# Cargo drone for slung loads

## Who and why
- University group studying how light structures behave when they fly heavy slung loads.
- They need an unmanned electric multirotor that they can build, measure, take apart and change themselves.
- 10 craft a year, shared with partner institutes.

## Loads and flight
- First drives: fly 20 kg of cargo and hover for 6 minutes with it.
- Frame and load attachment: rated for 300 kg, with a static proof pull of 600 kg.
- Later drives, already chosen: 62 inch (1,575 mm) propellers, 980 N of steady thrust each. The frame must leave room for them.
- Slings end in a ring of up to 12 mm bar. It must release under load by remote command, and by hand without power.

## Size and mass
- Lands inside a 7 m square.
- Taken apart for the truck, no piece is longer than 2.2 m or wider than 1.8 m.
- At most 170 kg with batteries, without cargo.

## Safety and handling
- An upright obstacle must meet the craft's frame before any propeller, first or later.
- One failed battery must not bring it down.
- Ground crew can cut drive power from outside the propellers' reach.
- Batteries change without tools; none weighs over 20 kg.
- Dry weather only.

## Cost and making
- Aim: 40,000 euros a craft in parts and labour.
- Built by a machine and sheet-metal shop. It cannot mould or machine carbon fibre, and there is no money for casting moulds or press dies.

---

## Two lifts, one frame

The brief sets two load cases. At first the craft flies at 150 kg plus 20 kg of cargo. Later, with other drives, the same frame carries 300 kg, and before that it must stand a proof pull of 600 kg, or 5.9 kN.

The later drives settle the number of rotors. Four give 4 x 980 = 3,920 N, but 450 kg weighs 4,415 N. Six give 5,880 N. Eight in guards of the same size need a ring of about 2,600 mm radius, or the guards' corners collide. They then measure 7.4 m over the tips, so they fit the landing square only when turned to suit it, and two more motors and controllers work against the cost aim. So there are six, on a radius of 1,915 mm. Neighbours in a ring of six stand one radius apart, so the later discs pass each other by 1,915 - 1,575 = 340 mm.

## Arms or pyramids

The plain layout is one arm per rotor. With 300 kg on board each rotor lifts 736 N, which bends the arm's root with 736 x 1.915 = 1,410 N m. A 100 x 2 mm tube would hold that at 95 MPa, but it guards nothing, and a bumper would have to be added round every propeller.

I build each unit as a square pyramid of tubes, apex down, with the rotor's post on its axis. The top square has sides of 1,520 mm and is guard and structure at once. Forces run along the tubes, so 30 mm tubes with 1.5 mm walls suffice for most of them. Six pyramids stand in a ring, their corners 53 mm apart and joined by pairs of links. An inner ring, a lower ring and three braces tie them together.

The sloping tubes show how sizes are set. At the proof pull each inner corner is pressed down with 981 N, and its sloping tube, at 30 degrees, carries 2.0 kN. A 22 mm tube of that length buckles at about 4.1 kN, a 30 mm one at 10.9 kN. I want a factor of at least three there, so the inner slopes are 30 mm. The other three, which the cargo loads less, are 22 mm.

## Joints that a machine shop can make

The tubes are bought carbon, ground outside and cut to length, because the shop cannot work carbon. Every straight strut ends in bonded 7075 eyes, turned from bar and milled flat to 6 mm. In the top plane's corners the eyes lie in 6 mm layers on one upright M8 bolt. The edge tubes' eyes are offset by one layer, so that their axes still meet the cross tube's in one plane.

Sloping tubes end in milled forks on 8 mm shoulder screws. The slot is 6.1 mm wide, and the nut draws the cheeks onto the eye. This clamping matters: with all pins free I estimate that the truss buckles at under three times the 300 kg load. Slackened, the same pins let struts fold for the truck.

## Hanging the load

A hook under the central beam would be simple. But 300 kg in the middle of that 30 x 3 mm tube, over 1,188 mm between its supports, bends it to 558 MPa and lets it sag 40 mm. Instead the hook hangs on six 6 mm wire-rope stays, one to each inner corner. Each carries 2,943 / 6 / 0.34 = 1.4 kN at 300 kg, against a strength of 25 kN. Rigging screws even them out.

The load ring sits on a steel lever, 26 mm from its pivot, and the tip rests on a notched latch shaft 110 mm from the pivot. So the latch carries only 2,943 x 26 / 110 = 696 N. Turning it needs about 1.6 N m, with friction of 0.2 at the tip and 0.1 in the bushes. The self-locking worm gear motor gives 3.5 N m rated and 7 N m at peak. Its dog pushes the latch one way only, so a hand lever on the shaft can release the load with the motor dead. A spring turns the latch back, and the load lever is pushed shut by hand.

## Rotors and batteries

In hover with 20 kg each rotor gives 170 x 9.81 / 6 = 278 N. A 42 inch propeller should give about 337 N at 17.5 N m and 525 N at the 27.5 N m peak and 4,000 rpm, estimates still to be tested. The controllers' limit of 3,500 rpm leaves about 402 N of that. The motor's torque follows from its gap: 16 kPa of shear on a cylinder of 141 x 35 mm gives 17.5 N m. Direct drive avoids a gearbox.

Stator and magnet ring are bought as a set; the shop turns base, bell and shaft. The shaft runs in two 6003 bearings. The upper one carries the thrust, which in hover is under a twentieth of their dynamic rating of about 6 kN. The post is a 25 mm tube with a 4 mm wall, to keep the motor's whirl above the 4,000 rpm that it could reach; the controllers hold it to 3,500 rpm.

At 278 N a disc of 0.89 m2 needs 3.1 kW ideally. Doubled for losses, six take 38 kW. The two packs hold 5.9 kWh, and 80 % of that lasts about 7 minutes.

## Two holders on one beam

The packs, 15 kg each, slide into a wide holder whose middle is 98 mm to one side of the centre. They plug themselves into sockets, and a door with thumb screws holds them. A narrow holder, 322 mm to the other side, helps to balance them. It is a chimney: a fan in its floor blows up through the six speed controllers. Dry use allows it to stay open.

The holders are laser-cut and bent 5052 sheet with clinch nuts, which needs no moulds. The dome over the centre is four bent 6061 tubes. It carries the flight controller and lifts the compass about 570 mm above the motor leads.

## Power, leads and stopping

Each pack has its own contactor, fuse, converter and control trunk. If one fails, the other must give 38 kW / 88.8 V = 430 A, under its 500 A fuse. But a pack that sags to 76 V, or 3.2 V a cell, must give the full 500 A, so the lowest charge at which one pack may still carry the craft has to be worked out. Our own circuit board holds each contactor closed by itself, so a reset of the flight controller leaves the power on. The stop button opens both.

Motor leads run along the inner ring and the cross tubes, with a plug near each motor. The trunks come down two dome ribs.

## Building and taking apart

Eyes are bonded in a length jig, and the six pyramids are pinned together. Then follow links, rings, feet, braces, chords, beam and dome; the holders, hook and avionics; motors and leads; and last packs and propellers. To travel, the units are unbolted. Their motor leads are unplugged, the stop button's box is unscrewed and stays on its lead, and the cable ties along the cross tubes must be cut.

## Check against the brief

- **7 m square:** met, 6.01 m over the tips.
- **Truck:** met. The longest strut is 1.94 m, and a pyramid is 1.55 m square.
- **170 kg:** 150 kg by estimate, to be weighed.
- **20 kg of cargo:** to be tested; 278 N needed of about 337 N.
- **6 minutes:** to be tested; about 7 expected.
- **300 kg rating, 600 kg proof:** to be tested. Before the pull, the truss's buckling load with clamped pins must be calculated, and so must the bending of the inner corners' bolts, which stays and sloping tubes load 27 mm below the top plane. The first drives cannot lift 300 kg.
- **Later propellers:** room met, 340 mm between discs. They need their own motors, controllers and leads, and stronger packs and switchgear.
- **Frame before propeller:** met for the first propellers, 242 mm inside the edge tubes' outer faces. With the blades 150 mm higher, a lean of 45 degrees still leaves (242 - 150) x 0.71 = 65 mm. Missed for the later ones, which overhang the middles of the edges by 12 mm. Before those are fitted, the outer edges need bumper rails; how far they must stand out, with the craft leaning, has to be worked out. The guard also lies about 150 mm below the blades and does nothing against overhanging obstacles.
- **12 mm ring:** met, in a 16 mm slot.
- **Release:** under load and by hand, to be tested.
- **One failed battery:** missed for a shorted pack, otherwise to be tested. Both supplies meet in one distribution block, which remains a shared weak spot. A shorted pack would drain the good one there, so before release each pack needs a diode in its lead to the block; the diodes' place, heat and mass are to be worked out. The controllers are set to let the rotors coast down without feeding current back, since the diodes would block it; whether the craft still steers well enough is to be tested.
- **Stop from outside:** met. The button lies 356 mm beyond the first propellers' tips and 102 mm beyond the later ones'. With those a hurried hand comes too near, so the crew must stop them by the transmitter's kill switch, which also opens both contactors.
- **Battery change:** met, 15 kg each and thumb screws. But the bay is in the middle, so the crew must get past frame tubes 700 mm above the ground to reach it. Packs are to be passed in under these, so that nobody climbs with 15 kg.
- **Dry weather:** met; the open holders rule out rain.
- **Cost:** not costed; parts and labour for 10 craft a year are to be priced against the 40,000 euros before release. Bought straight tube, repeated eyes and forks, bent sheet and six rotors serve it.
- **Shop:** met for frame and holders, since the carbon comes cut and drilled and the metal is turned, milled or bent. The avionics' PETG tub is formed hot over a tool; whether the shop can do that has to be asked.

One more risk is the post. I estimate its whirl at about 4,200 rpm, only 5 % above the 4,000 rpm that the motor could reach. That is too close, so the controllers are set to let the rotors turn no faster than 3,500 rpm, a sixth below the estimated whirl; 525 x 0.875² = 402 N still exceeds the 278 N of hover. The whirl is tested before the first flight, and the limit is set lower if the test finds it lower.

The model still lacks the bumper rails and the diodes.

design.py (build123d, millimetres) builds the pieces and their assembly, and ends with product, the parts list, where each made piece names the folder of its shop programs. Its other words: bodies: what moves as one, the first standing still; joins: how the copies of a body hold; joints: a tree, each at 0 in the pose drawn; stops: copies that meet at the end of a range; followers: pushed along until they touch; springs: their two ends; cables: drawn only; order: each copy with the way it comes from, and how far; show: about six seconds of the product at work; carries: the load of its use; yearly: how many are made in a year; spec: the ratings, loads, sizes and flows of such a product; drives: what moves each axis; tools: tool points with their payload; balances: it walks, flies, swims or balances. Part 1 of 4:

FILE: design.py
"""Six-metre space-frame cargo hexacopter: six pin-jointed pyramids in a ring, each with a rotor on its post."""
import math

from build123d import *


# ---------------------------------------------------------------- truss
BEARINGS = [30 + 60 * k for k in range(6)]  # of the six units in plan
BLADE_ANGLES = [45, 131, 86, 98, 175, 67]
ROTOR_R = 1915  # centre to post
HALF_DIAGONAL = 1075  # post to the four corners of its pyramid
TOP_Z, RING_Z = 700, 72  # top plane, lower ring
INNER_R = ROTOR_R - HALF_DIAGONAL
CHORD_X = INNER_R / 2  # centre to the two chords, and their middle to the dome's feet
LINK_PITCH = 2 * (ROTOR_R * math.sin(math.radians(30)) - HALF_DIAGONAL * math.cos(math.radians(30)))
BRACED = (0, 2, 4)  # units whose apex is braced to the next inner corner
TUBE_D, SLIM_D, POST_D = 30, 22, 25  # roll-wrapped carbon tube, ground outside to +0/-0.05
LIGHT_WALL, MIDDLE_WALL, HEAVY_WALL, POST_WALL = 1.5, 2, 3, 4  # the thick post keeps the motor's whirl above its top speed
BOND, LEAD_IN = 0.2, 0.5  # glue gap on the diameter, chamfer at mouths and ends
TUBE_FLOAT = 0.5  # a tube ends so far off its socket's floor, and the bonding jig sets the strut's length

# ---------------------------------------------------------------- eyes and nodes
EYE_T, EYE_ROOT = 6, 2  # an eye's thickness is one layer of a node's stack
PIN_HOLE, BOLT_HOLE = 8.1, 8.5  # reamed for a plain 8 mm shank, drilled for an M8 bolt
GLUE_HOLE, GLUE_RISE = 2.5, 6  # glue is injected so far from a socket's floor, until it shows all round the mouth
SLEEVE_D, SLEEVE_END, SOCKET_FLOOR, FLAT_END = 33, 160, 60, 40  # lengths from the eye's hole
CENTRE_NOSE, OFFSET_NOSE = 22, 27
SLIM_SLEEVE_D, SLIM_SLEEVE_END, SLIM_FLOOR, SLIM_FLAT_END, SLIM_NOSE = 25, 150, 45, 25, 20
TUBE_END, SLIM_TUBE_END = SOCKET_FLOOR + TUBE_FLOAT, SLIM_FLOOR + TUBE_FLOAT
FORK_W, FORK_H, FORK_SLOT, FORK_PIN, FORK_BOSS = 22, 24, 6.1, 30, 26  # the pin's nut draws the cheeks onto the eye
FORK_THROAT, FORK_LIP, FORK_MOUTH, NODE_FILLET = 15, 11, 1, 5.5  # slot behind the pin, cheek beyond it, lead-in
SPIDER_HUB, SPIDER_PIN = 40, 32
CUFF_D, CUFF_L, CUFF_LUG, CUFF_DROP = 42, 18, 18, 28  # over a sleeve's mouth on the side cross tubes, with a lashing lug
BAND_D, BAND_L, BAND_AT = 26, 12, 200  # on the slim slope tubes, from the apex's pin
LINK_W = 26
STACK = 2.5 * EYE_T  # half the height of a corner's five layers
FORK_Z = TOP_Z - STACK - FORK_H / 2
BRACE_TOP_Z, BRACE_FOOT_Z = FORK_Z - FORK_H, 132
CHORD_Z = TOP_Z + 4 * EYE_T

# ---------------------------------------------------------------- post and foot
FOOT_D, PAD_T, FOOT_T, PAD_HOLE, STEM_D = 110, 8, 4, 30, 25
STEM_L = RING_Z - EYE_T / 2 - PAD_T - FOOT_T
PLUG_D, PLUG_FLANGE, PLUG_L, PLUG_THREAD = 36, 5, 40, 30
POST_Z = RING_Z + 1.5 * EYE_T + PLUG_FLANGE
APEX_Z = POST_Z + FORK_H / 2
HUB_COLLAR_D, HUB_COLLAR_H = 32, 30
LOCK_COLLAR_D, LOCK_COLLAR_H, LOCK_COLLAR_Z = 52, 18, 248
FOOT_BOLT_L, FOOT_BOLT_THREAD = 100, 22  # the lower ring's eyes lie on its plain shank

# ---------------------------------------------------------------- blocks and dome
BLOCK = 36
CROSS_BLOCK_L, LUG_PIN, LUG_LIP = 26, 36, 12
CLEVIS_L, CLEVIS_H, CLEVIS_PIN, CLEVIS_ROOT, RUN_ON = 24, 44, 32, 19, 2.5
DOME_R, DOME_TURN, CROWN_Z = CHORD_X * math.sqrt(2), 15, 1252
RIB_TAIL, RIB_ANGLE = 170, 58  # straight from each pin, and the bend between
RIB_FOOT_Z = CHORD_Z + BLOCK / 2 + CLEVIS_PIN
RIB_SPAN = math.hypot(DOME_R - SPIDER_PIN, CROWN_Z - RIB_FOOT_Z)
RIB_R = (RIB_SPAN / 2 - RIB_TAIL * math.cos(math.radians(RIB_ANGLE / 2))) / math.sin(math.radians(RIB_ANGLE / 2))
BEAM_Z = CHORD_Z - BLOCK
HANGER_T, HANGER_RING, HANGER_DROP, HANGER_FOOT, HANGER_PITCH, HANGER_EDGE = 16, 40, 23, 10, 56, 8

# ---------------------------------------------------------------- motor; heights from its seat
MOTOR_Z, MOTOR_D = 767, 156
MOUNT_D, MOUNT_T, MOUNT_NECK, MOUNT_H, MOUNT_SOCKET, MOUNT_PIN_Z, MOUNT_PILOT, MOUNT_PCD = 76, 8, 40, 45, 35, -28, 2, 60
BASE_D, BASE_T, BASE_H, BASE_SHOULDER, BASE_LIP = 150, 2, 44, 104, 31
BASE_WINDOW_R, BASE_WINDOW_W, BASE_WINDOW_ARC, VENT_R, VENT_D, VENTS = 35, 20, 32, 63, 16, 12
BEARING_D, BEARING_BORE, BEARING_W, BEARING_RACE, BEARING_Z, BEARING_GAP = 35, 17, 10, 22.8, 9, 12  # 6003
BEARING_TOP = BEARING_Z + 2 * BEARING_W + BEARING_GAP
BEARING_SEAT, BEARING_SLIDE = BEARING_D - 0.01, BEARING_D + 0.02  # M6 for the upper outer ring, G6 for the lower
SHAFT_SEAT, BELL_BORE = BEARING_BORE + 0.01, 17.2  # k5; the shaft's seat passes the bell freely
WAVE_D, WAVE_BORE, WAVE_T, WAVE_H, WAVE_FREE = 34.6, 29, 0.4, 1.7, 3.8  # preloads the two bearings with 60 N
SPACER_D, SPACER_BORE, SPACER_H = 34.8, 30, BEARING_GAP - WAVE_H  # between the outer rings
INNER_SPACER_D, INNER_SPACER_BORE, INNER_FLANGE, INNER_FLANGE_Z = 22, 17.1, 29.4, (4, 7)  # backs the upper inner ring under the press
CLIP_Z = BEARING_Z - 0.2  # the lower outer ring floats over its circlip
BORE_GROOVE_W, SHAFT_GROOVE_W = 1.6, 1.1  # DIN 472 and DIN 471
STATOR_BORE, STATOR_D, STATOR_Z, STATOR_H, STATOR_TEETH, COIL_RISE = 100, 141, 9, 35, 36, 3
MAGNETS, AIR_GAP, RING_BORE, RING_FOOT = 42, 0.7, 150, 5
BELL_Z, BELL_SPIGOT, BELL_SPIGOT_BORE, BELL_RIM, BELL_TOP, BELL_CONE = 49, 4, 144, 52, 55, 146
BELL_BOSS, BELL_NECK, BELL_HUB_Z, BELL_VENT_R, BELL_VENT_D, BELL_VENTS = 56, 22.5, 72, 51, 26, 8
SHAFT_END, SHAFT_HEAD, SHAFT_HEAD_H, SHAFT_PILOT, SHAFT_PILOT_H, SHAFT_PRESS = 5, 24, 4, 10, 24, 0.04
M6_DEPTH, M6_DRILL_DEPTH = 14, 18
ROTOR_RATED, ROTOR_PEAK, ROTOR_RPM = 17.5, 27.5, 3500  # N m, from 16 and 25 kPa of shear in the air gap; the controllers' speed limit, below the post's whirl
PROP_HUB_H, PROP_PCD, PROP_CLAMP_T = 20, 40, 4
# radius, chord, twist and thickness of a 42 x 14 inch blade
BLADE = [(16, 38, 0, 17), (45, 40, 8, 16), (90, 66, 19, 14), (150, 96, 20, 12), (210, 102, 15, 10.5), (300, 88, 11, 8), (400, 66, 8, 5.5), (480, 46, 7, 3.6), (520, 30, 6, 2.4), (533, 14, 6, 1.4)]

# ---------------------------------------------------------------- holders; x runs along the beam
SHEET, SHEET_R, FLANGE, FLANGE_SCREW = 2, 2, 22, 10
CASE_HALF, CASE_TOP, CORNER_R = 118, BEAM_Z - HANGER_DROP, 4
BAY_X, BAY_FLOOR, BAY_LIP, BAY_SCREWS = (-350, 155), 280, 324, (305, 350, 460, 640)
RACK_X, RACK_HALF, RACK_FLOOR, RACK_SCREWS = (222, 422), 80, 298, (350, 640)
RACK_Y = RACK_HALF - CASE_HALF  # the two fronts lie flush
DOOR_NOTCH, DOOR_LOW = (-192, -134, 615), (-32, 118, 560)  # from, to and bottom's height of the two notches
DOOR_WINDOWS = [(-285, 648, 100, 14), (-240, 592, 70, 38)]  # middle and size
DOOR_SEAM, PANEL_GAP = 496, 1
RACK_NOTCH, RACK_STEP = (120, 30), (80, 50)  # width and height of the arch
RACK_SLOT, RACK_SLOT_Z, RACK_SLOT_PITCH = (38, 14), 648, 50
STAY_HOLE, STAY_HOLE_L, HOOK_HATCH = 26, 40, (230, 200)  # the load ring can swing 30 degrees in the hatch
M4_HOLE, M6_HOLE, M3_HOLE, CLINCH_HOLE = 4.5, 6.6, 3.4, 5.4
RAIL_H, RAIL_GAP, RAIL_SCREW_INSET = 20, 5, 26  # a rail along the top of each end wall brings its load to the hanger
SHELF_Z, SHELF_LEG, SHELF_SCREWS = 520, 44, (-300, -97, 80)  # the packs lie over the stays
SLIDE_H, SLIDE_LEG, SLIDE_PLAY = 20, 10, 0.5  # channels in which the packs run
PACK, PACK_PITCH, PACK_BELLY, PACK_GRIP, PACK_PAD = (222, 228, 146), 229, 5, (120, 36, 30), (180, 14, 4)
PACK_SOCKET, SOCKET_X, SOCKET_NECK, SOCKET_PITCH = (70, 30, 36), 60, (44, 20, 6), 58
SOCKET_PINS, SOCKET_PIN_Z, SOCKET_PIN_L = [(-14, 10), (14, 10), (28, 6)], 22, 14  # two poles, and the data plug that keys them
SWITCH_BOX, SWITCH_Y, SWITCH_PITCH = (90, 86, 60), 8, 60
CONVERTER, CONVERTER_Y, CONVERTER_PITCH = (90, 56, 30), -78, 40
BUFFER_D, BUFFER_H, BUFFER_STUD, BUFFER_POST, BUFFER_BEAM, BUFFER_BEAM_W = 40, 30, 20, 35, 25, 20  # catches the hook as it springs up on release
ESC, ESC_FIN, ESC_Z, ESC_ROW, ESC_PITCH = (140, 50, 78), 44, 490, 52, 100  # the six fill the rack from wall to wall
BUS, BUS_Z, BUS_GRID = (50, 74, 153), 618, (34, 50)
TRAY_Z, TRAY_SCREW_PITCH, GRILLE_SLOT = 350, 110, 6
POWER_Z, POWER_PITCH, SIGNAL_AT, FAN_LEAD_Z, STOP_LEAD_AT = 478, 44, (25, 484), 392, (110, 455)  # where leads pass the walls
STATION, STATION_X, STATION_LID, BUTTON_PITCH = (53, 106, 68), 824, 26, 48  # stop button and key, under the rear tip

# ---------------------------------------------------------------- bought units, by their data sheets
# shaft circlip
SHAFT_CLIP_T = 1  # ring thickness
SHAFT_CLIP_LUG = 3.8  # height of the lugs, across the ring
SHAFT_CLIP_B = 2.3  # ring's width opposite the gap
SHAFT_CLIP_HOLE = 1.7  # plier holes
SHAFT_CLIP_WIDE = 3.4  # width of a lug, along the ring
SHAFT_CLIP_GROOVE = 16.2  # groove diameter
SHAFT_CLIP_GAP = 3.3  # gap between the lugs, fitted
# bore circlip
BORE_CLIP_T = 1.5  # ring thickness
BORE_CLIP_LUG = 5.4  # height of the lugs, across the ring
BORE_CLIP_B = 3.4  # ring's width opposite the gap
BORE_CLIP_HOLE = 2.5  # plier holes
BORE_CLIP_GROOVE = 37  # groove diameter
BORE_CLIP_GAP = 6.8  # gap between the lugs, fitted
# stop button and key switch
STOP_COLLAR = 29.5  # collar diameter
STOP_COLLAR_H = 11  # collar height
STOP_HEAD = 40  # mushroom head diameter
STOP_HEAD_H = 19  # head height
STOP_RISE = 39  # head's top above the lid
STOP_STEM = 18  # stem diameter
KEY_BOW = (22, 3, 24)  # the key, as it stands out
# proximity switch
SENSOR_D, SENSOR_PITCH, SENSOR_L, SENSOR_NUT = 8, 1, 30, (13, 4)  # its thread; spanner and thickness of its nut
# shoulder screw, ISO 7379
SHOULDER_D, SHOULDER_RELIEF, SHOULDER_HEAD, SHOULDER_HEAD_H, SHOULDER_KEY, SHOULDER_SOCKET = 8, 2, 13, 5.5, 4, 3.3
SHOULDER_M, SHOULDER_THREAD, SHOULDER_NECK, SHOULDER_NECK_L = 6, 11, 4.58, 2.6
# worm gear motor
WORM_BOX_L = 58  # gearbox length
WORM_BOX_W = 40  # gearbox width
WORM_BOX_H = 33  # gearbox height
WORM_END = 18  # from the shaft to the gearbox's far end
WORM_MOTOR = 31.5  # motor diameter
WORM_MOTOR_L = 52  # motor length
WORM_SHAFT = 8  # output shaft's diameter
WORM_OUT = 15  # shaft beyond the mounting face
WORM_INSIDE = 31  # shaft behind that face; the gearbox's back is closed
WORM_FLAT = 7  # shaft across its flat
WORM_FLAT_L = 12  # length of the flat
WORM_BOSS = 13  # diameter of the bush round the shaft
WORM_BOSS_H = 1  # height of that bush
WORM_HX = 48  # fixing holes, along the gearbox
WORM_HY = 30  # fixing holes, across
WORM_SCREW = 4  # fixing thread, metric coarse
WORM_DEEP = 6  # depth of the thread
# grommets
GROMMETS = {"Motor grommet": (VENT_D, 12, 21), "Grommet": (25, 19, 31), "Power grommet": (32, 26, 38)}  # hole in the panel, bore, flange
GROMMET_T = 2  # panel thickness
GROMMET_F = 2  # flange thickness, each side
# cable glands: thread, spanner, height over all, thickest cable, spanner of the nut
GLAND_SIZES = {"Cable gland": (12, 14, 19, 6.5, 15), "Trunk gland": (16, 18, 22, 9, 19)}
GLAND_THREAD, GLAND_HEX, GLAND_NUT_T, GLAND_PLAY = 12, 4.6, 2.8, 0.3
# fan
FAN_S = 120  # side of the square frame
FAN_T = 38  # depth of the frame
FAN_P = 105  # pitch of the four screw holes
FAN_HOLE = 4.3  # screw hole
FAN_FL = 4  # thickness of each of the two flanges
FAN_BORE = 115.6  # air duct's inner diameter
FAN_HUB = 55  # rotor hub's diameter
FAN_BLADES = 7  # blades
FAN_ARMS = 4  # struts that hold the motor
FAN_ARM = 3.4  # depth of the struts
FAN_WIRE = 1.5  # lead's outer diameter

# ---------------------------------------------------------------- cargo hook
HOOK_Z, HOOK_OPEN, PAYLOAD = 300, 80, 300
HOOK_LIFT = 1.5  # degrees that the lever can be pushed past shut, so that the latch snaps in 3 mm under its tip
HOOK_T, HOOK_HUB, HOOK_SEAT, HOOK_BITE, HOOK_RAMP = 12, 16, 6, 2, 7  # the tip reaches so far past the latch's axis, and its end leans back so far
AXLE_X, AXLE_D, AXLE_PLAY, BUSH_D, BUSH_L, BUSH_FLANGE, BUSH_FLANGE_T = -26, 15, 0.04, 21, 12, 27, 3
LATCH_X, LATCH_Z = 84, -HOOK_HUB - AXLE_D / 2
LATCH_FLAT, LATCH_NOTCH, LATCH_ROOT = 3, 15, 0.5  # the flat lies beyond the axis
LATCH_REST, LATCH_OPEN, LOST_MOTION = 30, 60, 5  # the flat's lean at rest, the latch's turn from there, and the dog's turn before it bites
LATCH_HEAD, LATCH_HEAD_T, LATCH_END_PLAY, LATCH_BORE, LATCH_BORE_DEPTH = 30, 10, 0.2, 9, 6  # the bore clears the gear motor's shaft
RELIEF_W, RELIEF_D = 2, 14  # the grinding wheel runs out under the head
DOG_T, DOG_HUB, DOG_W, DOG_L, DOG_PLAY = 6, 16, 6, 22, 0.2
DRIVE_PIN_D, DRIVE_PIN_L, DRIVE_PIN_R, MOTOR_SPACER_D, MOTOR_SPACER_L = 4, 16, 11, 8, 20
LEVER_T, LEVER_HUB, LEVER_W, LEVER_L, LEVER_EYE = 10, 28, 12, 68, 18  # the hand release stands upright, out of the sling's reach
LEVER_STOP_ARMS, LEVER_SPRING_ARM, LEVER_SENSOR_ARM = (52, 21), 30, 42
ANCHOR_D, ANCHOR_LENGTHS, ANCHOR_NECK, SPRING_ANCHOR = 4, (20, 30), 2.5, (22, 30)
SPRING_D, SPRING_WIRE, SPRING_COILS, SPRING_FREE = 7, 0.6, 40, 38
SHUT_SENSOR, SENSOR_GAP = (44, 2), 1
CHEEK_T, CHEEK_GAP, CHEEK_X, CHEEK_Z, CHEEK_SLOPE, THROAT_W, THROAT_Z = 15, 19, (-52, 116), (-46, 80), (30, 26), 16, 14
FINGER_X, FINGER_Z = 58, (-2, -10)  # the cheeks are cut back from the throat to here, and leave the lever bare for the hand
CHEEK_OUT = CHEEK_GAP / 2 + CHEEK_T
LATCH_SHOULDER = CHEEK_OUT + LATCH_END_PLAY  # head and hand release lie so far to each side
LATCH_NEAR, LATCH_FAR, LATCH_PIN = -LATCH_SHOULDER - LATCH_HEAD_T, LATCH_SHOULDER + LEVER_T + 1, LATCH_SHOULDER + LEVER_T / 2
YOKE_W, YOKE_Z, YOKE_BOLTS = 52, (54, 90), [(-14, 67), (14, 67)]
YOKE_KEY_R, YOKE_KEY_DEPTH = 13, 10  # a pin beside the M10 screw, so that a spinning load cannot unscrew the hook
DOWEL_D, DOWEL_SEAT, KEY_D, KEY_L, HOOK_DOWEL_L, LATCH_DOWEL_L = 6, 5.98, 5, 28, 45, 55
HOOK_STOP_ARMS = (44, 28)
GEARBOX_HOLES = [(WORM_END - WORM_BOX_L / 2 + a * WORM_HX / 2, b * WORM_HY / 2) for a in (-1, 1) for b in (-1, 1)]
STAY_PIN, STAY_D, RIGGING_D, RIGGING_L = 60, 6, 14, 120  # one stay to each inner corner, evened out by its rigging screw
SPIDER_KEY_TURN = DOME_TURN - BEARINGS[0]
STAY_Z = HOOK_Z + YOKE_Z[1] + FORK_H / 2

# ---------------------------------------------------------------- avionics under the crown
DECK, DECK_T, DECK_Z, DECK_R = (300, 220), 5, 1193, 30
BOSS_D, BOSS_TOP, BOSS_THREAD = 32, 1270, 18
BOSS_FLANGE, BOSS_FLANGE_T, BOSS_PCD = 70, 4, 52
GNSS_D, GNSS_H = 76, 12
TUB_MOUTH, TUB_DEPTH, TUB_DRAFT, TUB_WALL, TUB_R, TUB_SCREWS = (260, 180), 145, 5, 1.5, 30, (140, 200)
PLATE, PLATE_T, STANDOFF_H, STANDOFF_GRID = (200, 130), 3, 60, (180, 110)
PLATE_Z = DECK_Z - STANDOFF_H
PILOT, PILOT_X, DAMPER_D, DAMPER_H, DAMPER_GRID = (46, 94, 30), -62, 10, 10, (30, 76)
BOARD, BOARD_T, BOARD_X, BOARD_GRID, BOARD_LIFT = (120, 90), 1.6, 30, (70, 80), 10
BOARD_PLUGS = {"left": (-49, -35), "right": (14, 35), "pilot": (-53, 11), "spare": (-53, -15), "radio": (20, -36), "receiver": (-51, 36)}
GLANDS = {"left": (-29, -42), "right": (48, 42), "radio": (55, -42), "receiver": (-27, 44), "satellite": (PILOT_X, 42)}
TRUNKS = ("left", "right")
RECEIVER, RADIO, RADIO_AT, TAPE_T = (30, 46, 16), (44, 60, 18), (125, -55), 1  # between the ribs, on foam tape

# ---------------------------------------------------------------- leads
MAIN_D, CORE_D, LEAD_D = 12, 7, 15  # silicone wire of 50 and 16 mm2, and three of the latter laid up in a braid
LANE_Z, LANE_PITCH, LANE_FIRST, UNDER_Z = 697, 16, 24.5, 664
TRUNK_D, TRUNK_OFF = 8, 21  # and its distance from the axis of rib and beam
PLUG_BODY_D, PLUG_BODY_L, PLUG_X = 26, 60, -160
OUTLET_WALL, OUTLET_L = 2.5, 5  # a keyed plug, as it stands out of a bought unit
TIE_W, TIE_T = 4.8, 1.3

LOW = (Align.CENTER, Align.CENTER, Align.MIN)
HIGH = (Align.CENTER, Align.CENTER, Align.MAX)
UP, DOWN = Vector(0, 0, 1), Vector(0, 0, -1)


def polar(radius, angle, z=0):
    return Vector(radius * math.cos(math.radians(angle)), radius * math.sin(math.radians(angle)), z)


def grid(size, x=0):
    return [(x + a * size[0] / 2, b * size[1] / 2) for a in (-1, 1) for b in (-1, 1)]


def turned(outline):
    """A body of revolution about z from (diameter, z) points."""
    with BuildPart() as body:
        with BuildSketch(Plane.XZ):
            Polygon(*[(d / 2, z) for d, z in outline], align=None)
        revolve(axis=Axis.Z)
    return body.part


def mouths(shape, d):
    """The rims of a bore of that diameter."""
    return shape.edges().filter_by(GeomType.CIRCLE).filter_by(lambda edge: abs(edge.radius - d / 2) < 0.001)


def blind_thread(d, core, depth, drilled):
    """The room of a tapped blind hole that runs from z = 0 downward, with the drill's point."""
    point = core / 2 / math.tan(math.radians(70))
    return turned([(0, 0), (d, 0), (d, -depth), (core, -depth), (core, -drilled), (0, -drilled - point)])


# ================================================================ tubes
BRACE_TURN = math.degrees(math.atan2(INNER_R * math.sin(math.radians(-60)), INNER_R * math.cos(math.radians(60)) - ROTOR_R))
BRACE_RUN = (polar(INNER_R, -60) - polar(ROTOR_R, 0)).length - SPIDER_PIN - FORK_PIN
SLOPE_SPAN = math.hypot(HALF_DIAGONAL - FORK_PIN - SPIDER_PIN, FORK_Z - APEX_Z)
STAY_SPAN = math.hypot(INNER_R - FORK_PIN - STAY_PIN, FORK_Z - STAY_Z)
POST_L = MOTOR_Z - MOUNT_H + MOUNT_SOCKET - POST_Z
POST_PIN = MOTOR_Z + MOUNT_PIN_Z - POST_Z - POST_L / 2
# diameter, wall, length, and cross holes as (place, diameter)
TUBES = {
    "Edge tube": (TUBE_D, LIGHT_WALL, HALF_DIAGONAL * math.sqrt(2) - 2 * TUBE_END, []),
    "Cross tube": (TUBE_D, LIGHT_WALL, HALF_DIAGONAL - SPIDER_PIN - 2 * TUBE_END, []),
    "Slope tube": (SLIM_D, LIGHT_WALL, SLOPE_SPAN - 2 * SLIM_TUBE_END, []),
    "Inner slope tube": (TUBE_D, LIGHT_WALL, SLOPE_SPAN - 2 * TUBE_END, []),
    "Brace tube": (TUBE_D, LIGHT_WALL, math.hypot(BRACE_RUN, BRACE_TOP_Z - BRACE_FOOT_Z) - 2 * TUBE_END, []),
    "Lower ring tube": (TUBE_D, LIGHT_WALL, ROTOR_R - 2 * TUBE_END, []),
    "Inner ring tube": (TUBE_D, MIDDLE_WALL, INNER_R - 2 * TUBE_END, []),
    "Chord tube": (TUBE_D, HEAVY_WALL, INNER_R * math.sqrt(3) - 2 * TUBE_END, [(-CHORD_X, BOLT_HOLE), (CHORD_X, BOLT_HOLE)]),
    "Middle tie tube": (TUBE_D, LIGHT_WALL, 2 * (CHORD_X - LUG_PIN - TUBE_END), []),
    "Outer tie tube": (TUBE_D, LIGHT_WALL, CHORD_X - LUG_PIN - 2 * TUBE_END, []),
    "Beam": (TUBE_D, HEAVY_WALL, 2 * DOME_R + BLOCK, [(-DOME_R, BOLT_HOLE), (DOME_R, BOLT_HOLE)]),
    "Post": (POST_D, POST_WALL, POST_L, [(POST_PIN, 6)]),
}


def tube(name):
    """A straight tube along x, with its middle at the origin."""
    d, wall, length, holes = TUBES[name]
    with BuildPart() as part:
        with BuildSketch(Plane.YZ):
            Circle(d / 2)
            Circle(d / 2 - wall, mode=Mode.SUBTRACT)
        extrude(amount=length / 2, both=True)
        for x, hole in holes:
            with Locations((x, 0, 0)):
                Hole(hole / 2)
    return part.part


def make_edge_tube():
    return tube("Edge tube")


def make_cross_tube():
    return tube("Cross tube")


def make_slope_tube():
    return tube("Slope tube")


def make_inner_slope_tube():
    return tube("Inner slope tube")


def make_brace_tube():
    return tube("Brace tube")


def make_lower_ring_tube():
    return tube("Lower ring tube")


def make_inner_ring_tube():
    return tube("Inner ring tube")


def make_chord_tube():
    return tube("Chord tube")


def make_middle_tie_tube():
    return tube("Middle tie tube")


def make_outer_tie_tube():
    return tube("Outer tie tube")


def make_beam():
    return tube("Beam")


def make_post():
    return tube("Post")


def rib_point(along, side):
    """On a rib's straight tail, so far from the pin at that side; the pins lie on x and the rib bows to +y."""
    lean = polar(along, RIB_ANGLE / 2)
    return Vector(side * (RIB_SPAN / 2 - lean.X), lean.Y)


def make_dome_rib():
    with BuildPart() as rib:
        with BuildLine() as path:
            tail = Line(rib_point(TUBE_END, -1), rib_point(RIB_TAIL, -1))
            bow = JernArc(tail @ 1, tail % 1, RIB_R, -RIB_ANGLE)
            Line(bow @ 1, rib_point(TUBE_END, 1))
        with BuildSketch(Plane(tail @ 0, z_dir=tail % 0)):
            Circle(TUBE_D / 2)
            Circle(TUBE_D / 2 - LIGHT_WALL, mode=Mode.SUBTRACT)
        sweep(path=path.line)
    return rib.part


# ================================================================ eyes and nodes
# nose, end of the flats, sleeve, socket's floor, sleeve's end, bore, offset of the eye from the tube's axis
EYES = {
    "Centre eye": (CENTRE_NOSE, FLAT_END, SLEEVE_D, SOCKET_FLOOR, SLEEVE_END, TUBE_D + BOND, 0),
    "Offset eye": (OFFSET_NOSE, FLAT_END, SLEEVE_D, SOCKET_FLOOR, SLEEVE_END, TUBE_D + BOND, EYE_T),
    "Slim eye": (SLIM_NOSE, SLIM_FLAT_END, SLIM_SLEEVE_D, SLIM_FLOOR, SLIM_SLEEVE_END, SLIM_D + BOND, 0),
}


def eye(name):
    """A socket for a tube along +x, with a ball-ended flat eye about z."""
    nose, flat_end, sleeve, floor, end, bore, offset = EYES[name]
    with BuildPart() as part:
        with BuildSketch():
            with BuildLine():
                RadiusArc((-nose / 2, 0), (0, nose / 2), nose / 2)
                Polyline((0, nose / 2), (flat_end, nose / 2), (floor, sleeve / 2), (end, sleeve / 2), (end, bore / 2 + LEAD_IN), (end - LEAD_IN, bore / 2), (floor, bore / 2), (floor, 0), (-nose / 2, 0))
            make_face()
        revolve(axis=Axis.X)
        with BuildSketch(Plane.XZ):
            with Locations(*[(0, offset + side * (EYE_T + sleeve) / 2) for side in (-1, 1)]):
                RectangleRounded(2 * flat_end, sleeve, EYE_ROOT)
        extrude(amount=sleeve, both=True, mode=Mode.SUBTRACT)
        Hole(PIN_HOLE / 2)
        with Locations((floor + GLUE_RISE, 0, 0)):
            Cylinder(GLUE_HOLE / 2, sleeve, align=LOW, mode=Mode.SUBTRACT)
    return part.part


def make_centre_eye():
    return eye("Centre eye")


def make_offset_eye():
    return eye("Offset eye")


def make_slim_eye():
    return eye("Slim eye")


# hub, bore, radius of the pins, bearings of the forks
NODES = {
    "Corner fork": (FORK_BOSS, PIN_HOLE, FORK_PIN, [0]),
    "Stay fork": (FORK_BOSS, PIN_HOLE, FORK_PIN, [0, 180]),
    "Spider": (SPIDER_HUB, POST_D + BOND, SPIDER_PIN, [0, 90, 180, 270]),
    "Brace lug": (SPIDER_HUB, POST_D + BOND, SPIDER_PIN, [0]),
    "Stay spider": (SPIDER_HUB, 10.5, STAY_PIN, list(range(0, 360, 60))),
}


def node_outline(name):
    hub, _, pin, arms = NODES[name]
    with BuildSketch() as outline:
        Circle(hub / 2)
        with Locations(*[Rot(0, 0, a) for a in arms]):
            Rectangle(pin + FORK_LIP, FORK_W, align=(Align.MIN, Align.CENTER))
        ends = [v for v in outline.vertices() if Vector(v).length > pin + FORK_LIP]
        roots = [v for v in outline.vertices() if v not in ends and any(e.geom_type == GeomType.LINE and v in e.vertices() for e in outline.edges())]
        fillet(roots, NODE_FILLET)
        fillet([v for v in outline.vertices() if Vector(v).length > pin + FORK_LIP], 3)
    return outline.sketch


def node(name):
    """A hub about z with forks round it, each with a level pin."""
    _, bore, pin, arms = NODES[name]
    with BuildPart() as part:
        extrude(node_outline(name), amount=FORK_H / 2, both=True)
        Hole(bore / 2)
        chamfer(mouths(part, bore), LEAD_IN)
        with BuildSketch():
            with Locations(*[Rot(0, 0, a) * Pos(pin + FORK_THROAT, 0) for a in arms]):
                SlotOverall(4 * FORK_THROAT, FORK_SLOT)
            with Locations(*[Rot(0, 0, a) * Pos(pin + FORK_LIP, 0) for a in arms]):
                RegularPolygon(FORK_SLOT / 2 + FORK_MOUTH, 4)
        extrude(amount=FORK_H, both=True, mode=Mode.SUBTRACT)
        with Locations(*[Rot(0, 0, a) * Pos(pin, 0) * Rot(90, 0, 0) for a in arms]):
            Cylinder(PIN_HOLE / 2, FORK_W, mode=Mode.SUBTRACT)
    return part.part


def make_corner_fork():
    return node("Corner fork")


def make_stay_fork():
    return node("Stay fork")


def make_spider():
    return node("Spider")


def make_brace_lug():
    return node("Brace lug")


def make_stay_spider():
    with BuildPart() as spider:
        add(node("Stay spider"))
        with Locations(polar(YOKE_KEY_R, SPIDER_KEY_TURN)):
            Hole(KEY_D / 2)
    return spider.part


def make_link():
    with BuildPart() as link:
        with BuildSketch():
            SlotCenterToCenter(LINK_PITCH, LINK_W)
            with GridLocations(LINK_PITCH, 0, 2, 1):
                Circle(PIN_HOLE / 2, mode=Mode.SUBTRACT)
        extrude(amount=EYE_T)
    return link.part


def collar(d, bore, height):
    """A ring standing on z = 0, with its outer edges broken."""
    with BuildPart() as ring:
        Cylinder(d / 2, height, align=LOW)
        chamfer(ring.edges().filter_by(GeomType.CIRCLE), LEAD_IN)
        Hole(bore / 2)
    return ring.part


def make_node_spacer():
    return collar(FORK_BOSS, BOLT_HOLE, EYE_T)


def make_hub_collar():
    return collar(HUB_COLLAR_D, POST_D + BOND, HUB_COLLAR_H)


def make_stop_collar():
    with BuildPart() as stop:
        add(collar(LOCK_COLLAR_D, POST_D + BOND, LOCK_COLLAR_H))
        with Locations(Pos(0, 0, LOCK_COLLAR_H / 2) * Rot(0, 90, 0)):
            Cylinder(3, LOCK_COLLAR_D, align=LOW, mode=Mode.SUBTRACT)  # M6 lock screw
    return stop.part


def make_slope_band():
    return collar(BAND_D, SLIM_D + BOND, BAND_L)


def make_tube_cuff():
    """Its bore lies along z, and y is up."""
    with BuildPart() as cuff:
        with BuildSketch() as outline:
            Circle(CUFF_D / 2)
            with Locations((0, -CUFF_DROP / 2)):
                SlotCenterToCenter(CUFF_DROP, CUFF_LUG, rotation=90)
            fillet(outline.vertices().filter_by_position(Axis.Y, 1 - CUFF_DROP, -1), 4.2)
            Circle((SLEEVE_D + BOND) / 2, mode=Mode.SUBTRACT)
            with Locations((0, -CUFF_DROP)):
                Circle(M6_HOLE / 2, mode=Mode.SUBTRACT)
        extrude(amount=CUFF_L)
        chamfer(mouths(cuff, SLEEVE_D + BOND), LEAD_IN)
    return cuff.part


def make_foot_stem():
    return collar(STEM_D, BOLT_HOLE, STEM_L)


def disc(d, thickness, bore, holes=0, pcd=0):
    with BuildPart() as part:
        with BuildSketch():
            Circle(d / 2)
            Circle(bore / 2, mode=Mode.SUBTRACT)
            if holes:
                with PolarLocations(pcd / 2, holes, 45):
                    Circle(M6_HOLE / 2, mode=Mode.SUBTRACT)
        extrude(amount=thickness)
    return part.part


def make_foot_plate():
    return disc(FOOT_D, FOOT_T, BOLT_HOLE)


def make_foot_pad():
    return disc(FOOT_D, PAD_T, PAD_HOLE)


PLUG_SPIGOT = POST_D - 2 * POST_WALL - BOND
PLUG_OUTLINE = [(PLUG_D, -PLUG_FLANGE), (PLUG_D, 0), (PLUG_SPIGOT, 0), (PLUG_SPIGOT, PLUG_L - 1), (PLUG_SPIGOT - 2, PLUG_L)]


def make_post_plug():
    with BuildPart() as plug:
        add(turned([(0, -PLUG_FLANGE), *PLUG_OUTLINE, (0, PLUG_L)]))
        Hole(6.8 / 2)
        with Locations((0, 0, -PLUG_FLANGE)):
            Cylinder(4, PLUG_THREAD, align=LOW, mode=Mode.SUBTRACT)  # M8 for the foot's bolt
    return plug.part


# ================================================================ blocks on the chords and the beam; their bores lie along z
def make_tube_block():
    with BuildPart() as block:
        with BuildSketch():
            RectangleRounded(BLOCK, BLOCK, 4)
            Circle((TUBE_D + BOND) / 2, mode=Mode.SUBTRACT)
        extrude(amount=BLOCK / 2, both=True)
        chamfer(mouths(block, TUBE_D + BOND), LEAD_IN)
        Cylinder(BOLT_HOLE / 2, BLOCK, rotation=(90, 0, 0), mode=Mode.SUBTRACT)
    return block.part


def make_cross_block():
    """Two lugs for the eyes of the ties; y is up."""
    with BuildPart() as block:
        with BuildSketch() as outline:
            Rectangle(BLOCK, BLOCK)
            with Locations((0, -BLOCK / 2)):
                Rectangle(2 * (LUG_PIN + LUG_LIP), BLOCK / 2 - 1.5 * EYE_T, align=(Align.CENTER, Align.MIN))
            fillet(outline.vertices().filter_by_position(Axis.X, -BLOCK, BLOCK).filter_by_position(Axis.Y, -BLOCK / 3, BLOCK), 4.2)
            Circle((TUBE_D + BOND) / 2, mode=Mode.SUBTRACT)
        extrude(amount=CROSS_BLOCK_L / 2, both=True)
        chamfer(mouths(block, TUBE_D + BOND), LEAD_IN)
        with GridLocations(2 * LUG_PIN, 0, 2, 1):
            Cylinder(PIN_HOLE / 2, BLOCK, rotation=(90, 0, 0), mode=Mode.SUBTRACT)
    return block.part


def make_clevis():
    with BuildPart() as clevis:
        with BuildSketch():
            RectangleRounded(CLEVIS_L, FORK_W, 3)
        extrude(amount=CLEVIS_H)
        add(blind_thread(8, 6.8, CLEVIS_ROOT + RUN_ON, CLEVIS_ROOT + 2 * RUN_ON), rotation=(180, 0, 0), mode=Mode.SUBTRACT)  # M8, tapped on into the slot
        with Locations((0, 0, CLEVIS_ROOT)):
            Box(CLEVIS_L, FORK_SLOT, CLEVIS_H, align=LOW, mode=Mode.SUBTRACT)
        with Locations((0, 0, CLEVIS_PIN)):
            Cylinder(PIN_HOLE / 2, FORK_W, rotation=(90, 0, 0), mode=Mode.SUBTRACT)
    return clevis.part


def make_case_hanger():
    """Hangs a holder from a tube by two screws that go in from above; y is up."""
    with BuildPart() as hanger:
        with BuildSketch() as outline:
            Circle(HANGER_RING / 2)
            with Locations((0, HANGER_FOOT / 2 - HANGER_DROP)):
                RectangleRounded(HANGER_PITCH + 2 * HANGER_EDGE, HANGER_FOOT, 2)
            fillet(outline.vertices().filter_by_position(Axis.X, -HANGER_RING / 2, HANGER_RING / 2).filter_by_position(Axis.Y, -HANGER_DROP, -1), 3.2)
            Circle((TUBE_D + BOND) / 2, mode=Mode.SUBTRACT)
        extrude(amount=HANGER_T / 2, both=True)
        chamfer(mouths(hanger, TUBE_D + BOND), LEAD_IN)
        with GridLocations(HANGER_PITCH, 0, 2, 1):
            Cylinder(M6_HOLE / 2, 2 * HANGER_DROP, rotation=(90, 0, 0), mode=Mode.SUBTRACT)
    return hanger.part


# ================================================================ motor
MOUNT_OUTLINE = [(MOUNT_NECK - 1, -MOUNT_H), (MOUNT_NECK, LEAD_IN - MOUNT_H), (MOUNT_NECK, -MOUNT_T), (MOUNT_D, -MOUNT_T), (MOUNT_D, 0), (BEARING_D - 0.1, 0), (BEARING_D - 0.1, MOUNT_PILOT - LEAD_IN), (BEARING_D - 1.1, MOUNT_PILOT)]
BASE_OUTLINE = [(BASE_D, 0), (BASE_D, BASE_T), (BASE_SHOULDER, BASE_T), (BASE_SHOULDER, STATOR_Z), (STATOR_BORE - 0.1, STATOR_Z), (STATOR_BORE - 0.1, BASE_H - 1), (STATOR_BORE - 2.1, BASE_H)]
BELL_OUTLINE = [(MOTOR_D, BELL_Z), (MOTOR_D, BELL_RIM), (BELL_CONE, BELL_TOP), (BELL_BOSS + 6, BELL_TOP), (BELL_BOSS, BELL_TOP + 3), (BELL_BOSS, BELL_HUB_Z - LEAD_IN), (BELL_BOSS - 1, BELL_HUB_Z)]
HEAD_Z = BELL_HUB_Z - SHAFT_HEAD_H


def make_motor_mount():
    floor = MOUNT_SOCKET - MOUNT_H
    with BuildPart() as mount:
        add(turned([(0, floor), (POST_D + BOND, floor), (POST_D + BOND, LEAD_IN - MOUNT_H), (POST_D + BOND + 2 * LEAD_IN, -MOUNT_H), *MOUNT_OUTLINE, (0, MOUNT_PILOT)]))
        with PolarLocations(MOUNT_PCD / 2, 4, 45):
            Hole(M6_HOLE / 2)
        with Locations((0, 0, MOUNT_PIN_Z)):
            Cylinder(3, MOUNT_D, rotation=(90, 0, 0), mode=Mode.SUBTRACT)  # spring pin through the post
    return mount.part


def base_windows():
    with BuildSketch() as windows:
        for k in range(4):
            SlotArc(Edge.make_three_point_arc(*[polar(BASE_WINDOW_R, 90 * k + a * BASE_WINDOW_ARC / 2) for a in (-1, 0, 1)]), BASE_WINDOW_W)
    return windows.sketch


SEAT_Z = BEARING_TOP - BEARING_W
BASE_BORE = [(BEARING_SLIDE + 2 * LEAD_IN, 0), (BEARING_SLIDE, LEAD_IN), (BEARING_SLIDE, SEAT_Z - 1), (BEARING_SEAT, SEAT_Z), (BEARING_SEAT, BEARING_TOP), (BASE_LIP, BEARING_TOP), (BASE_LIP, BASE_H)]


def make_motor_base():
    with BuildPart() as base:
        add(turned(BASE_OUTLINE + BASE_BORE[::-1]))
        with Locations((0, 0, CLIP_Z)):
            Cylinder(BORE_CLIP_GROOVE / 2, BORE_GROOVE_W, align=HIGH, mode=Mode.SUBTRACT)
        extrude(base_windows(), amount=BASE_H, mode=Mode.SUBTRACT)
        with PolarLocations(VENT_R, VENTS, 180 / VENTS):
            Hole(VENT_D / 2)
        with PolarLocations(MOUNT_PCD / 2, 4, 45):
            add(blind_thread(6, 5, M6_DEPTH, M6_DRILL_DEPTH), rotation=(180, 0, 0), mode=Mode.SUBTRACT)
    return base.part


def make_bearing_spacer():
    return collar(SPACER_D, SPACER_BORE, SPACER_H)


def make_inner_spacer():
    """Its flange centres it in the outer spacer until the shaft is in."""
    with BuildPart() as spacer:
        Cylinder(INNER_SPACER_D / 2, BEARING_GAP, align=LOW)
        with Locations((0, 0, INNER_FLANGE_Z[0])):
            Cylinder(INNER_FLANGE / 2, INNER_FLANGE_Z[1] - INNER_FLANGE_Z[0], align=LOW)
        Hole(INNER_SPACER_BORE / 2)
    return spacer.part


def make_wave_washer():
    rise = (WAVE_H - WAVE_T) / 2
    rims = [Edge.make_spline([polar(d / 2, a, rise + rise * math.cos(math.radians(3 * a))) for a in range(0, 360, 10)], periodic=True) for d in (WAVE_BORE, WAVE_D)]
    with BuildPart() as washer:
        extrude(Face.make_surface_from_curves(*rims), amount=WAVE_T, dir=UP)
    return washer.part


def make_motor_bell():
    spigot = BELL_Z - BELL_SPIGOT
    inside = [(SHAFT_HEAD + 1, BELL_HUB_Z), (SHAFT_HEAD + 1, HEAD_Z), (BELL_BORE + 1, HEAD_Z), (BELL_BORE, HEAD_Z - LEAD_IN), (BELL_BORE, BEARING_TOP)]
    under = [(BELL_NECK, BEARING_TOP), (BELL_NECK, BELL_Z), (BELL_SPIGOT_BORE, BELL_Z), (BELL_SPIGOT_BORE, spigot), (RING_BORE - 1.1, spigot), (RING_BORE - 0.1, spigot + LEAD_IN), (RING_BORE - 0.1, BELL_Z)]
    with BuildPart() as bell:
        add(turned(BELL_OUTLINE + inside + under))
        with PolarLocations(BELL_VENT_R, BELL_VENTS):
            Hole(BELL_VENT_D / 2)
        with Locations((0, 0, BELL_HUB_Z)):
            with PolarLocations(PROP_PCD / 2, 4, 45):
                add(blind_thread(6, 5, M6_DEPTH, M6_DRILL_DEPTH), mode=Mode.SUBTRACT)
    return bell.part


SHAFT_OUTLINE = [(SHAFT_SEAT - 1, SHAFT_END), (SHAFT_SEAT, SHAFT_END + LEAD_IN), (SHAFT_SEAT, BEARING_TOP), (BELL_BORE + SHAFT_PRESS, BEARING_TOP + 1), (BELL_BORE + SHAFT_PRESS, HEAD_Z), (SHAFT_HEAD, HEAD_Z)]
PILOT_OUTLINE = [(SHAFT_HEAD, BELL_HUB_Z - 0.2), (SHAFT_PILOT - 0.05, BELL_HUB_Z - 0.2), (SHAFT_PILOT - 0.05, BELL_HUB_Z + SHAFT_PILOT_H - 1), (SHAFT_PILOT - 2, BELL_HUB_Z + SHAFT_PILOT_H)]


def make_motor_shaft():
    with BuildPart() as shaft:
        add(turned([(0, SHAFT_END), *SHAFT_OUTLINE, *PILOT_OUTLINE, (0, BELL_HUB_Z + SHAFT_PILOT_H)]))
        with BuildSketch(Plane.XY.offset(BEARING_Z)):
            Circle(BEARING_BORE)
            Circle(SHAFT_CLIP_GROOVE / 2, mode=Mode.SUBTRACT)
        extrude(amount=-SHAFT_GROOVE_W, mode=Mode.SUBTRACT)
    return shaft.part


def make_propeller_clamp():
    return disc(BELL_BOSS, PROP_CLAMP_T, SHAFT_PILOT, 4, PROP_PCD)


def make_stator():
    """Laminated core with T-shaped teeth, and a coil round each."""
    yoke, shoe, tooth, coil = STATOR_BORE / 2 + 4, STATOR_D / 2 - 2, 4, 8.6
    with BuildPart() as stator:
        with BuildSketch(Plane.XY.offset(STATOR_Z)):
            Circle(STATOR_D / 2)
            Circle(shoe, mode=Mode.SUBTRACT)
            with PolarLocations(shoe, STATOR_TEETH, 180 / STATOR_TEETH):
                Rectangle(6, 2, mode=Mode.SUBTRACT)
            Circle(yoke)
            with PolarLocations((yoke + shoe) / 2, STATOR_TEETH):
                Rectangle(shoe - yoke + 2, tooth)
            Circle(STATOR_BORE / 2, mode=Mode.SUBTRACT)
        extrude(amount=STATOR_H)
        with Locations((0, 0, STATOR_Z + STATOR_H / 2)):
            with PolarLocations((yoke + shoe) / 2, STATOR_TEETH):
                Box(shoe - yoke - 1.5, coil, STATOR_H + 2 * COIL_RISE)
    return stator.part


def make_magnet_ring():
    inner = STATOR_D / 2 + AIR_GAP
    with BuildPart() as ring:
        add(turned([(RING_BORE, RING_FOOT), (MOTOR_D - 2, RING_FOOT), (MOTOR_D, RING_FOOT + 1), (MOTOR_D, BELL_Z), (RING_BORE, BELL_Z)]))
        with Locations((0, 0, STATOR_Z + STATOR_H / 2)):
            with PolarLocations(inner, MAGNETS):
                Box(RING_BORE / 2 - inner + 0.5, 9, STATOR_H, align=(Align.MIN, Align.CENTER, Align.CENTER))
    return ring.part


def aerofoil(radius, chord, twist, thickness):
    """A cambered section across x; its leading edge points to +y."""
    plane = Plane((radius, 0, PROP_HUB_H / 2), x_dir=(0, math.cos(math.radians(twist)), math.sin(math.radians(twist))), z_dir=(1, 0, 0))
    camber = 0.04 * chord * min(twist, 6) / 6 * (thickness < 15)
    stations = (1, 0.8, 0.55, 0.3, 0.12, 0.03)

    def point(s, side):
        half = 5 * thickness * (0.2969 * math.sqrt(s) - 0.126 * s - 0.3516 * s**2 + 0.2843 * s**3 - 0.1015 * s**4) + 0.25 * s
        return plane.from_local_coords((chord * (0.42 - s), camber * (4 * s * (1 - s) - 0.7) + side * half))

    points = [*(point(s, 1) for s in stations), point(0, 0), *(point(s, -1) for s in reversed(stations))]
    return Face(Wire([Edge.make_spline(points), Edge.make_line(points[-1], points[0])]))


def make_propeller_ccw():
    with BuildPart() as blade:
        loft([aerofoil(*row) for row in BLADE])
    with BuildPart() as propeller:
        Cylinder(BELL_BOSS / 2, PROP_HUB_H, align=LOW)
        with PolarLocations(0, 2):
            add(blade.part)
        Hole(SHAFT_PILOT / 2)
        with PolarLocations(PROP_PCD / 2, 4, 45):
            Hole(M6_HOLE / 2)
    return propeller.part


def make_propeller_cw():
    with BuildPart() as propeller:
        add(mirror(make_propeller_ccw(), Plane.XZ, mode=Mode.PRIVATE))
    return propeller.part


def make_bearing_inner():
    return turned([(BEARING_BORE, 0), (BEARING_RACE, 0), (BEARING_RACE, BEARING_W), (BEARING_BORE, BEARING_W)])


def make_bearing_outer():
    bore = BEARING_RACE + 0.2
    return turned([(bore, 0.3), (BEARING_D - 6, 0.3), (BEARING_D - 6, 0), (BEARING_D - 0.6, 0), (BEARING_D, 0.3), (BEARING_D, BEARING_W - 0.3), (BEARING_D - 0.6, BEARING_W), (BEARING_D - 6, BEARING_W), (BEARING_D - 6, BEARING_W - 0.3), (bore, BEARING_W - 0.3)])


# ================================================================ holders
BAY_MIDDLE, BAY_LENGTH = sum(BAY_X) / 2, BAY_X[1] - BAY_X[0]
RACK_MIDDLE, RACK_LENGTH = sum(RACK_X) / 2, RACK_X[1] - RACK_X[0]
DUCT_X = (RACK_X[0] + FLANGE, RACK_X[1] - FLANGE)  # the rack's end walls, whose flanges point outward
SHELF_X = (BAY_X[0] + FLANGE + SHEET, BAY_X[1] - FLANGE - SHEET)
PACK_XS = [BAY_MIDDLE + side * PACK_PITCH / 2 for side in (-1, 1)]
SWITCH_XS = [x + SOCKET_X for x in PACK_XS]
SOCKET_Y = (PACK[1] - PACK_SOCKET[1]) / 2
ESC_XS = [RACK_MIDDLE + n * ESC_ROW for n in (-1, 0, 1)]
SHELF_SCREW_Z, THUMB_Z, TRAY_SCREW_Z = SHELF_Z - SHELF_LEG + FLANGE_SCREW, DOOR_SEAM + FLANGE_SCREW, TRAY_Z + FLANGE - FLANGE_SCREW
SHELF_FIXINGS = [(x, SHELF_SCREW_Z) for x in SHELF_SCREWS]
DOOR_FIXINGS = [(x, THUMB_Z) for x in PACK_XS]
TRAY_FIXINGS = [(RACK_MIDDLE + side * TRAY_SCREW_PITCH / 2, TRAY_SCREW_Z) for side in (-1, 1)]
FAN_HOLES = grid((FAN_P, FAN_P), RACK_MIDDLE)


def pair(pitch, x=0, y=0):
    return [(x - pitch / 2, y), (x + pitch / 2, y)]


def stay_point(k, radius):
    """On the stay to unit k, in the holders' frame."""
    rise = (FORK_Z - STAY_Z) * (radius - STAY_PIN) / (INNER_R - FORK_PIN - STAY_PIN)
    return polar(radius, BEARINGS[k] - DOME_TURN, STAY_Z + rise)

def stay_hole(k, x):
    """Where that stay passes an end wall of the battery bay."""
    point = stay_point(k, x / math.cos(math.radians(BEARINGS[k] - DOME_TURN)))
    return point.Y, point.Z, STAY_HOLE


def stay_crossings(side):
    """Where two stays pass the front (-1) or the back (1) of the battery bay."""
    points = [stay_point(k, CASE_HALF / abs(math.sin(math.radians(BEARINGS[k] - DOME_TURN)))) for k in ((1, 2) if side > 0 else (4, 5))]
    return [(point.X, point.Z) for point in points]


def rail_screws(half):
    return [(n * (half - RAIL_SCREW_INSET), CASE_TOP - RAIL_H / 2) for n in (-1, 0, 1)]


def power_ways(y, z):
    return [("Power grommet", y + side * POWER_PITCH / 2, z) for side in (-1, 1)]


BUS_HOLES = [(y, BUS_Z + z) for z, y in grid(BUS_GRID)]
BAY_WALL_FOOT = BAY_FLOOR + SHEET + SHEET_R
# half width, foot, heights of the flanges' screws, holes in the web as (y, z, diameter), grommets, and the way along x that the flanges point
WALLS = {
    "Battery end wall": (CASE_HALF, BAY_WALL_FOOT, BAY_SCREWS, [stay_hole(3, BAY_X[0])], [("Grommet", *SIGNAL_AT)], 1),
    "Switch end wall": (CASE_HALF, BAY_WALL_FOOT, BAY_SCREWS, [stay_hole(0, BAY_X[1])], [("Grommet", *SIGNAL_AT), *power_ways(RACK_Y, POWER_Z)], -1),
    "Rack inlet wall": (RACK_HALF, RACK_FLOOR, RACK_SCREWS, [], [("Grommet", 0, FAN_LEAD_Z), *power_ways(0, BUS_Z)], -1),
    "Rack end wall": (RACK_HALF, RACK_FLOOR, RACK_SCREWS, [(y, z, M4_HOLE) for y, z in BUS_HOLES], [], 1),
}
# half width, legs, ends, height of the web's outer face, the way along z that the legs point, and the clinch nuts in front and behind as (x, z)
TRAYS = {
    "Pack shelf": (CASE_HALF, SHELF_LEG, SHELF_X, SHELF_Z, -1, {-1: SHELF_FIXINGS + DOOR_FIXINGS, 1: SHELF_FIXINGS}),
    "Fan tray": (RACK_HALF, FLANGE, (DUCT_X[0] + PANEL_GAP, DUCT_X[1] - PANEL_GAP), TRAY_Z, 1, {-1: TRAY_FIXINGS, 1: TRAY_FIXINGS}),
}
RAILS = {"Bay rail": (CASE_HALF, 0), "Rack rail": (RACK_HALF, -RACK_Y)}  # half width of the wall, and where the beam passes over it


def channel(half, legs):
    """The section of a bent channel: its back lies on x, its legs rise along y."""
    with BuildSketch() as section:
        for inset, mode in ((0, Mode.ADD), (SHEET, Mode.SUBTRACT)):
            with Locations((0, inset)):
                RectangleRounded(2 * (half - inset), 2 * max(legs), SHEET_R + SHEET - inset, align=(Align.CENTER, Align.MIN), mode=mode)
        for side, leg in zip((Align.MAX, Align.MIN), legs):
            with Locations((0, leg)):
                Rectangle(2 * half, 2 * max(legs), align=(side, Align.MIN), mode=Mode.SUBTRACT)
    return section.sketch


def web_holes(name):
    half, _, _, holes, grommets, _ = WALLS[name]
    return [*holes, *((y, z, GROMMETS[piece][0]) for piece, y, z in grommets), *((y, z, M4_HOLE) for y, z in rail_screws(half))]


def end_wall(name):
    """An upright channel whose outer face lies on x = 0."""
    half, foot, screws, _, _, way = WALLS[name]
    with BuildPart() as wall:
        with BuildSketch(Plane((0, 0, foot), x_dir=(0, -way, 0), z_dir=UP)):
            add(channel(half, (FLANGE, FLANGE)))
        extrude(amount=CASE_TOP - foot)
        with BuildSketch(Plane.YZ):
            for y, z, d in web_holes(name):
                with Locations((y, z)):
                    Circle(d / 2)
        extrude(amount=SHEET, both=True, mode=Mode.SUBTRACT)
        with BuildSketch(Plane.XZ):
            with Locations(*[(way * (FLANGE - FLANGE_SCREW), z) for z in screws]):
                Circle(CLINCH_HOLE / 2)
        extrude(amount=half, both=True, mode=Mode.SUBTRACT)
    return wall.part


def make_battery_end_wall():
    return end_wall("Battery end wall")


def make_switch_end_wall():
    return end_wall("Switch end wall")


def make_rack_inlet_wall():
    return end_wall("Rack inlet wall")


def make_rack_end_wall():
    return end_wall("Rack end wall")


def rail(name):
    """A bar along y, with its top on z = 0."""
    half, beam_y = RAILS[name]
    with BuildPart() as bar:
        Box(HANGER_T, 2 * (half - RAIL_GAP), RAIL_H, align=HIGH)
        with Locations(*[(0, y) for y, _ in pair(HANGER_PITCH, beam_y)]):
            Hole(3)  # M6
        with Locations(*[(0, y, z - CASE_TOP) for y, z in rail_screws(half)]):
            Cylinder(2, HANGER_T, rotation=(0, 90, 0), mode=Mode.SUBTRACT)  # M4
    return bar.part


def make_bay_rail():
    return rail("Bay rail")


def make_rack_rail():
    return rail("Rack rail")


def shelf_cuts():
    with BuildSketch() as cuts:
        Circle(BOLT_HOLE / 2)
        for x in SWITCH_XS:
            with Locations((x, SOCKET_Y)):
                RectangleRounded(SOCKET_NECK[0] + 2, SOCKET_NECK[1] + 2, 2)
            with Locations(*pair(SOCKET_PITCH, x, SOCKET_Y), *pair(SWITCH_PITCH, x, SWITCH_Y), *pair(CONVERTER_PITCH, x, CONVERTER_Y)):
                Circle(M4_HOLE / 2)
    return cuts.sketch


def grille_cuts():
    with BuildSketch() as cuts:
        for row in range(-5, 6):
            y = row * (GRILLE_SLOT + 3.5)
            with Locations((RACK_MIDDLE, y)):
                SlotOverall(round(2 * math.sqrt((FAN_BORE / 2 - 2) ** 2 - y**2)), GRILLE_SLOT)
        with Locations(*FAN_HOLES):
            Circle(M4_HOLE / 2)
    return cuts.sketch


def tray(name, cuts):
    """A level channel along x."""
    half, leg, (start, end), z, way, nuts = TRAYS[name]
    with BuildPart() as part:
        with BuildSketch(Plane((start, 0, z), x_dir=(0, way, 0), z_dir=(1, 0, 0))):
            add(channel(half, (leg, leg)))
        extrude(amount=end - start)
        extrude(Plane.XY.offset(z) * cuts, amount=SHEET, both=True, mode=Mode.SUBTRACT)
        with Locations(*[(x, side * half, height) for side in nuts for x, height in nuts[side]]):
            Cylinder(CLINCH_HOLE / 2, 2 * SHEET, rotation=(90, 0, 0), mode=Mode.SUBTRACT)
    return part.part


def make_pack_shelf():
    return tray("Pack shelf", shelf_cuts())


def make_fan_tray():
    return tray("Fan tray", grille_cuts())


SLIDE_L = BUFFER_BEAM_L = 2 * (CASE_HALF - RAIL_GAP)


def make_pack_slide():
    """A channel along x; its back lies on z = 0 and its legs rise along z."""
    with BuildPart() as slide:
        with BuildSketch(Plane.YZ):
            Rectangle(SLIDE_H, SLIDE_LEG, align=(Align.CENTER, Align.MIN))
            with Locations((0, SHEET)):
                Rectangle(SLIDE_H - 2 * SHEET, SLIDE_LEG, align=(Align.CENTER, Align.MIN), mode=Mode.SUBTRACT)
        extrude(amount=SLIDE_L / 2, both=True)
    return slide.part


def make_buffer_beam():
    with BuildPart() as beam:
        Box(BUFFER_BEAM_L, BUFFER_BEAM_W, BUFFER_BEAM)
        Hole(BOLT_HOLE / 2)
    return beam.part


def panel_screws(ends, heights):
    inset = FLANGE - FLANGE_SCREW
    return [(x, z) for x in (ends[0] + inset, ends[1] - inset) for z in heights]


LIP_SCREWS, BACK_SCREWS = panel_screws(BAY_X, BAY_SCREWS[:1]), panel_screws(BAY_X, BAY_SCREWS) + SHELF_FIXINGS
FRONT_SCREWS, DOOR_SCREWS = panel_screws(BAY_X, BAY_SCREWS[1:-1]) + SHELF_FIXINGS, panel_screws(BAY_X, BAY_SCREWS[-1:]) + DOOR_FIXINGS
RACK_PANEL_SCREWS = panel_screws(DUCT_X[::-1], RACK_SCREWS) + TRAY_FIXINGS


def shell_back_cuts():
    with BuildSketch() as cuts:
        with Locations(*stay_crossings(1)):
            SlotOverall(STAY_HOLE_L, STAY_HOLE)
        with Locations(STOP_LEAD_AT):
            Circle(GROMMETS["Grommet"][0] / 2)
        with Locations(*BACK_SCREWS):
            Circle(M4_HOLE / 2)
    return cuts.sketch


def shell_floor_cuts():
    with BuildSketch() as cuts:
        with Locations((sum(CHEEK_X) / 2, 0)):
            RectangleRounded(*HOOK_HATCH, 12)
    return cuts.sketch
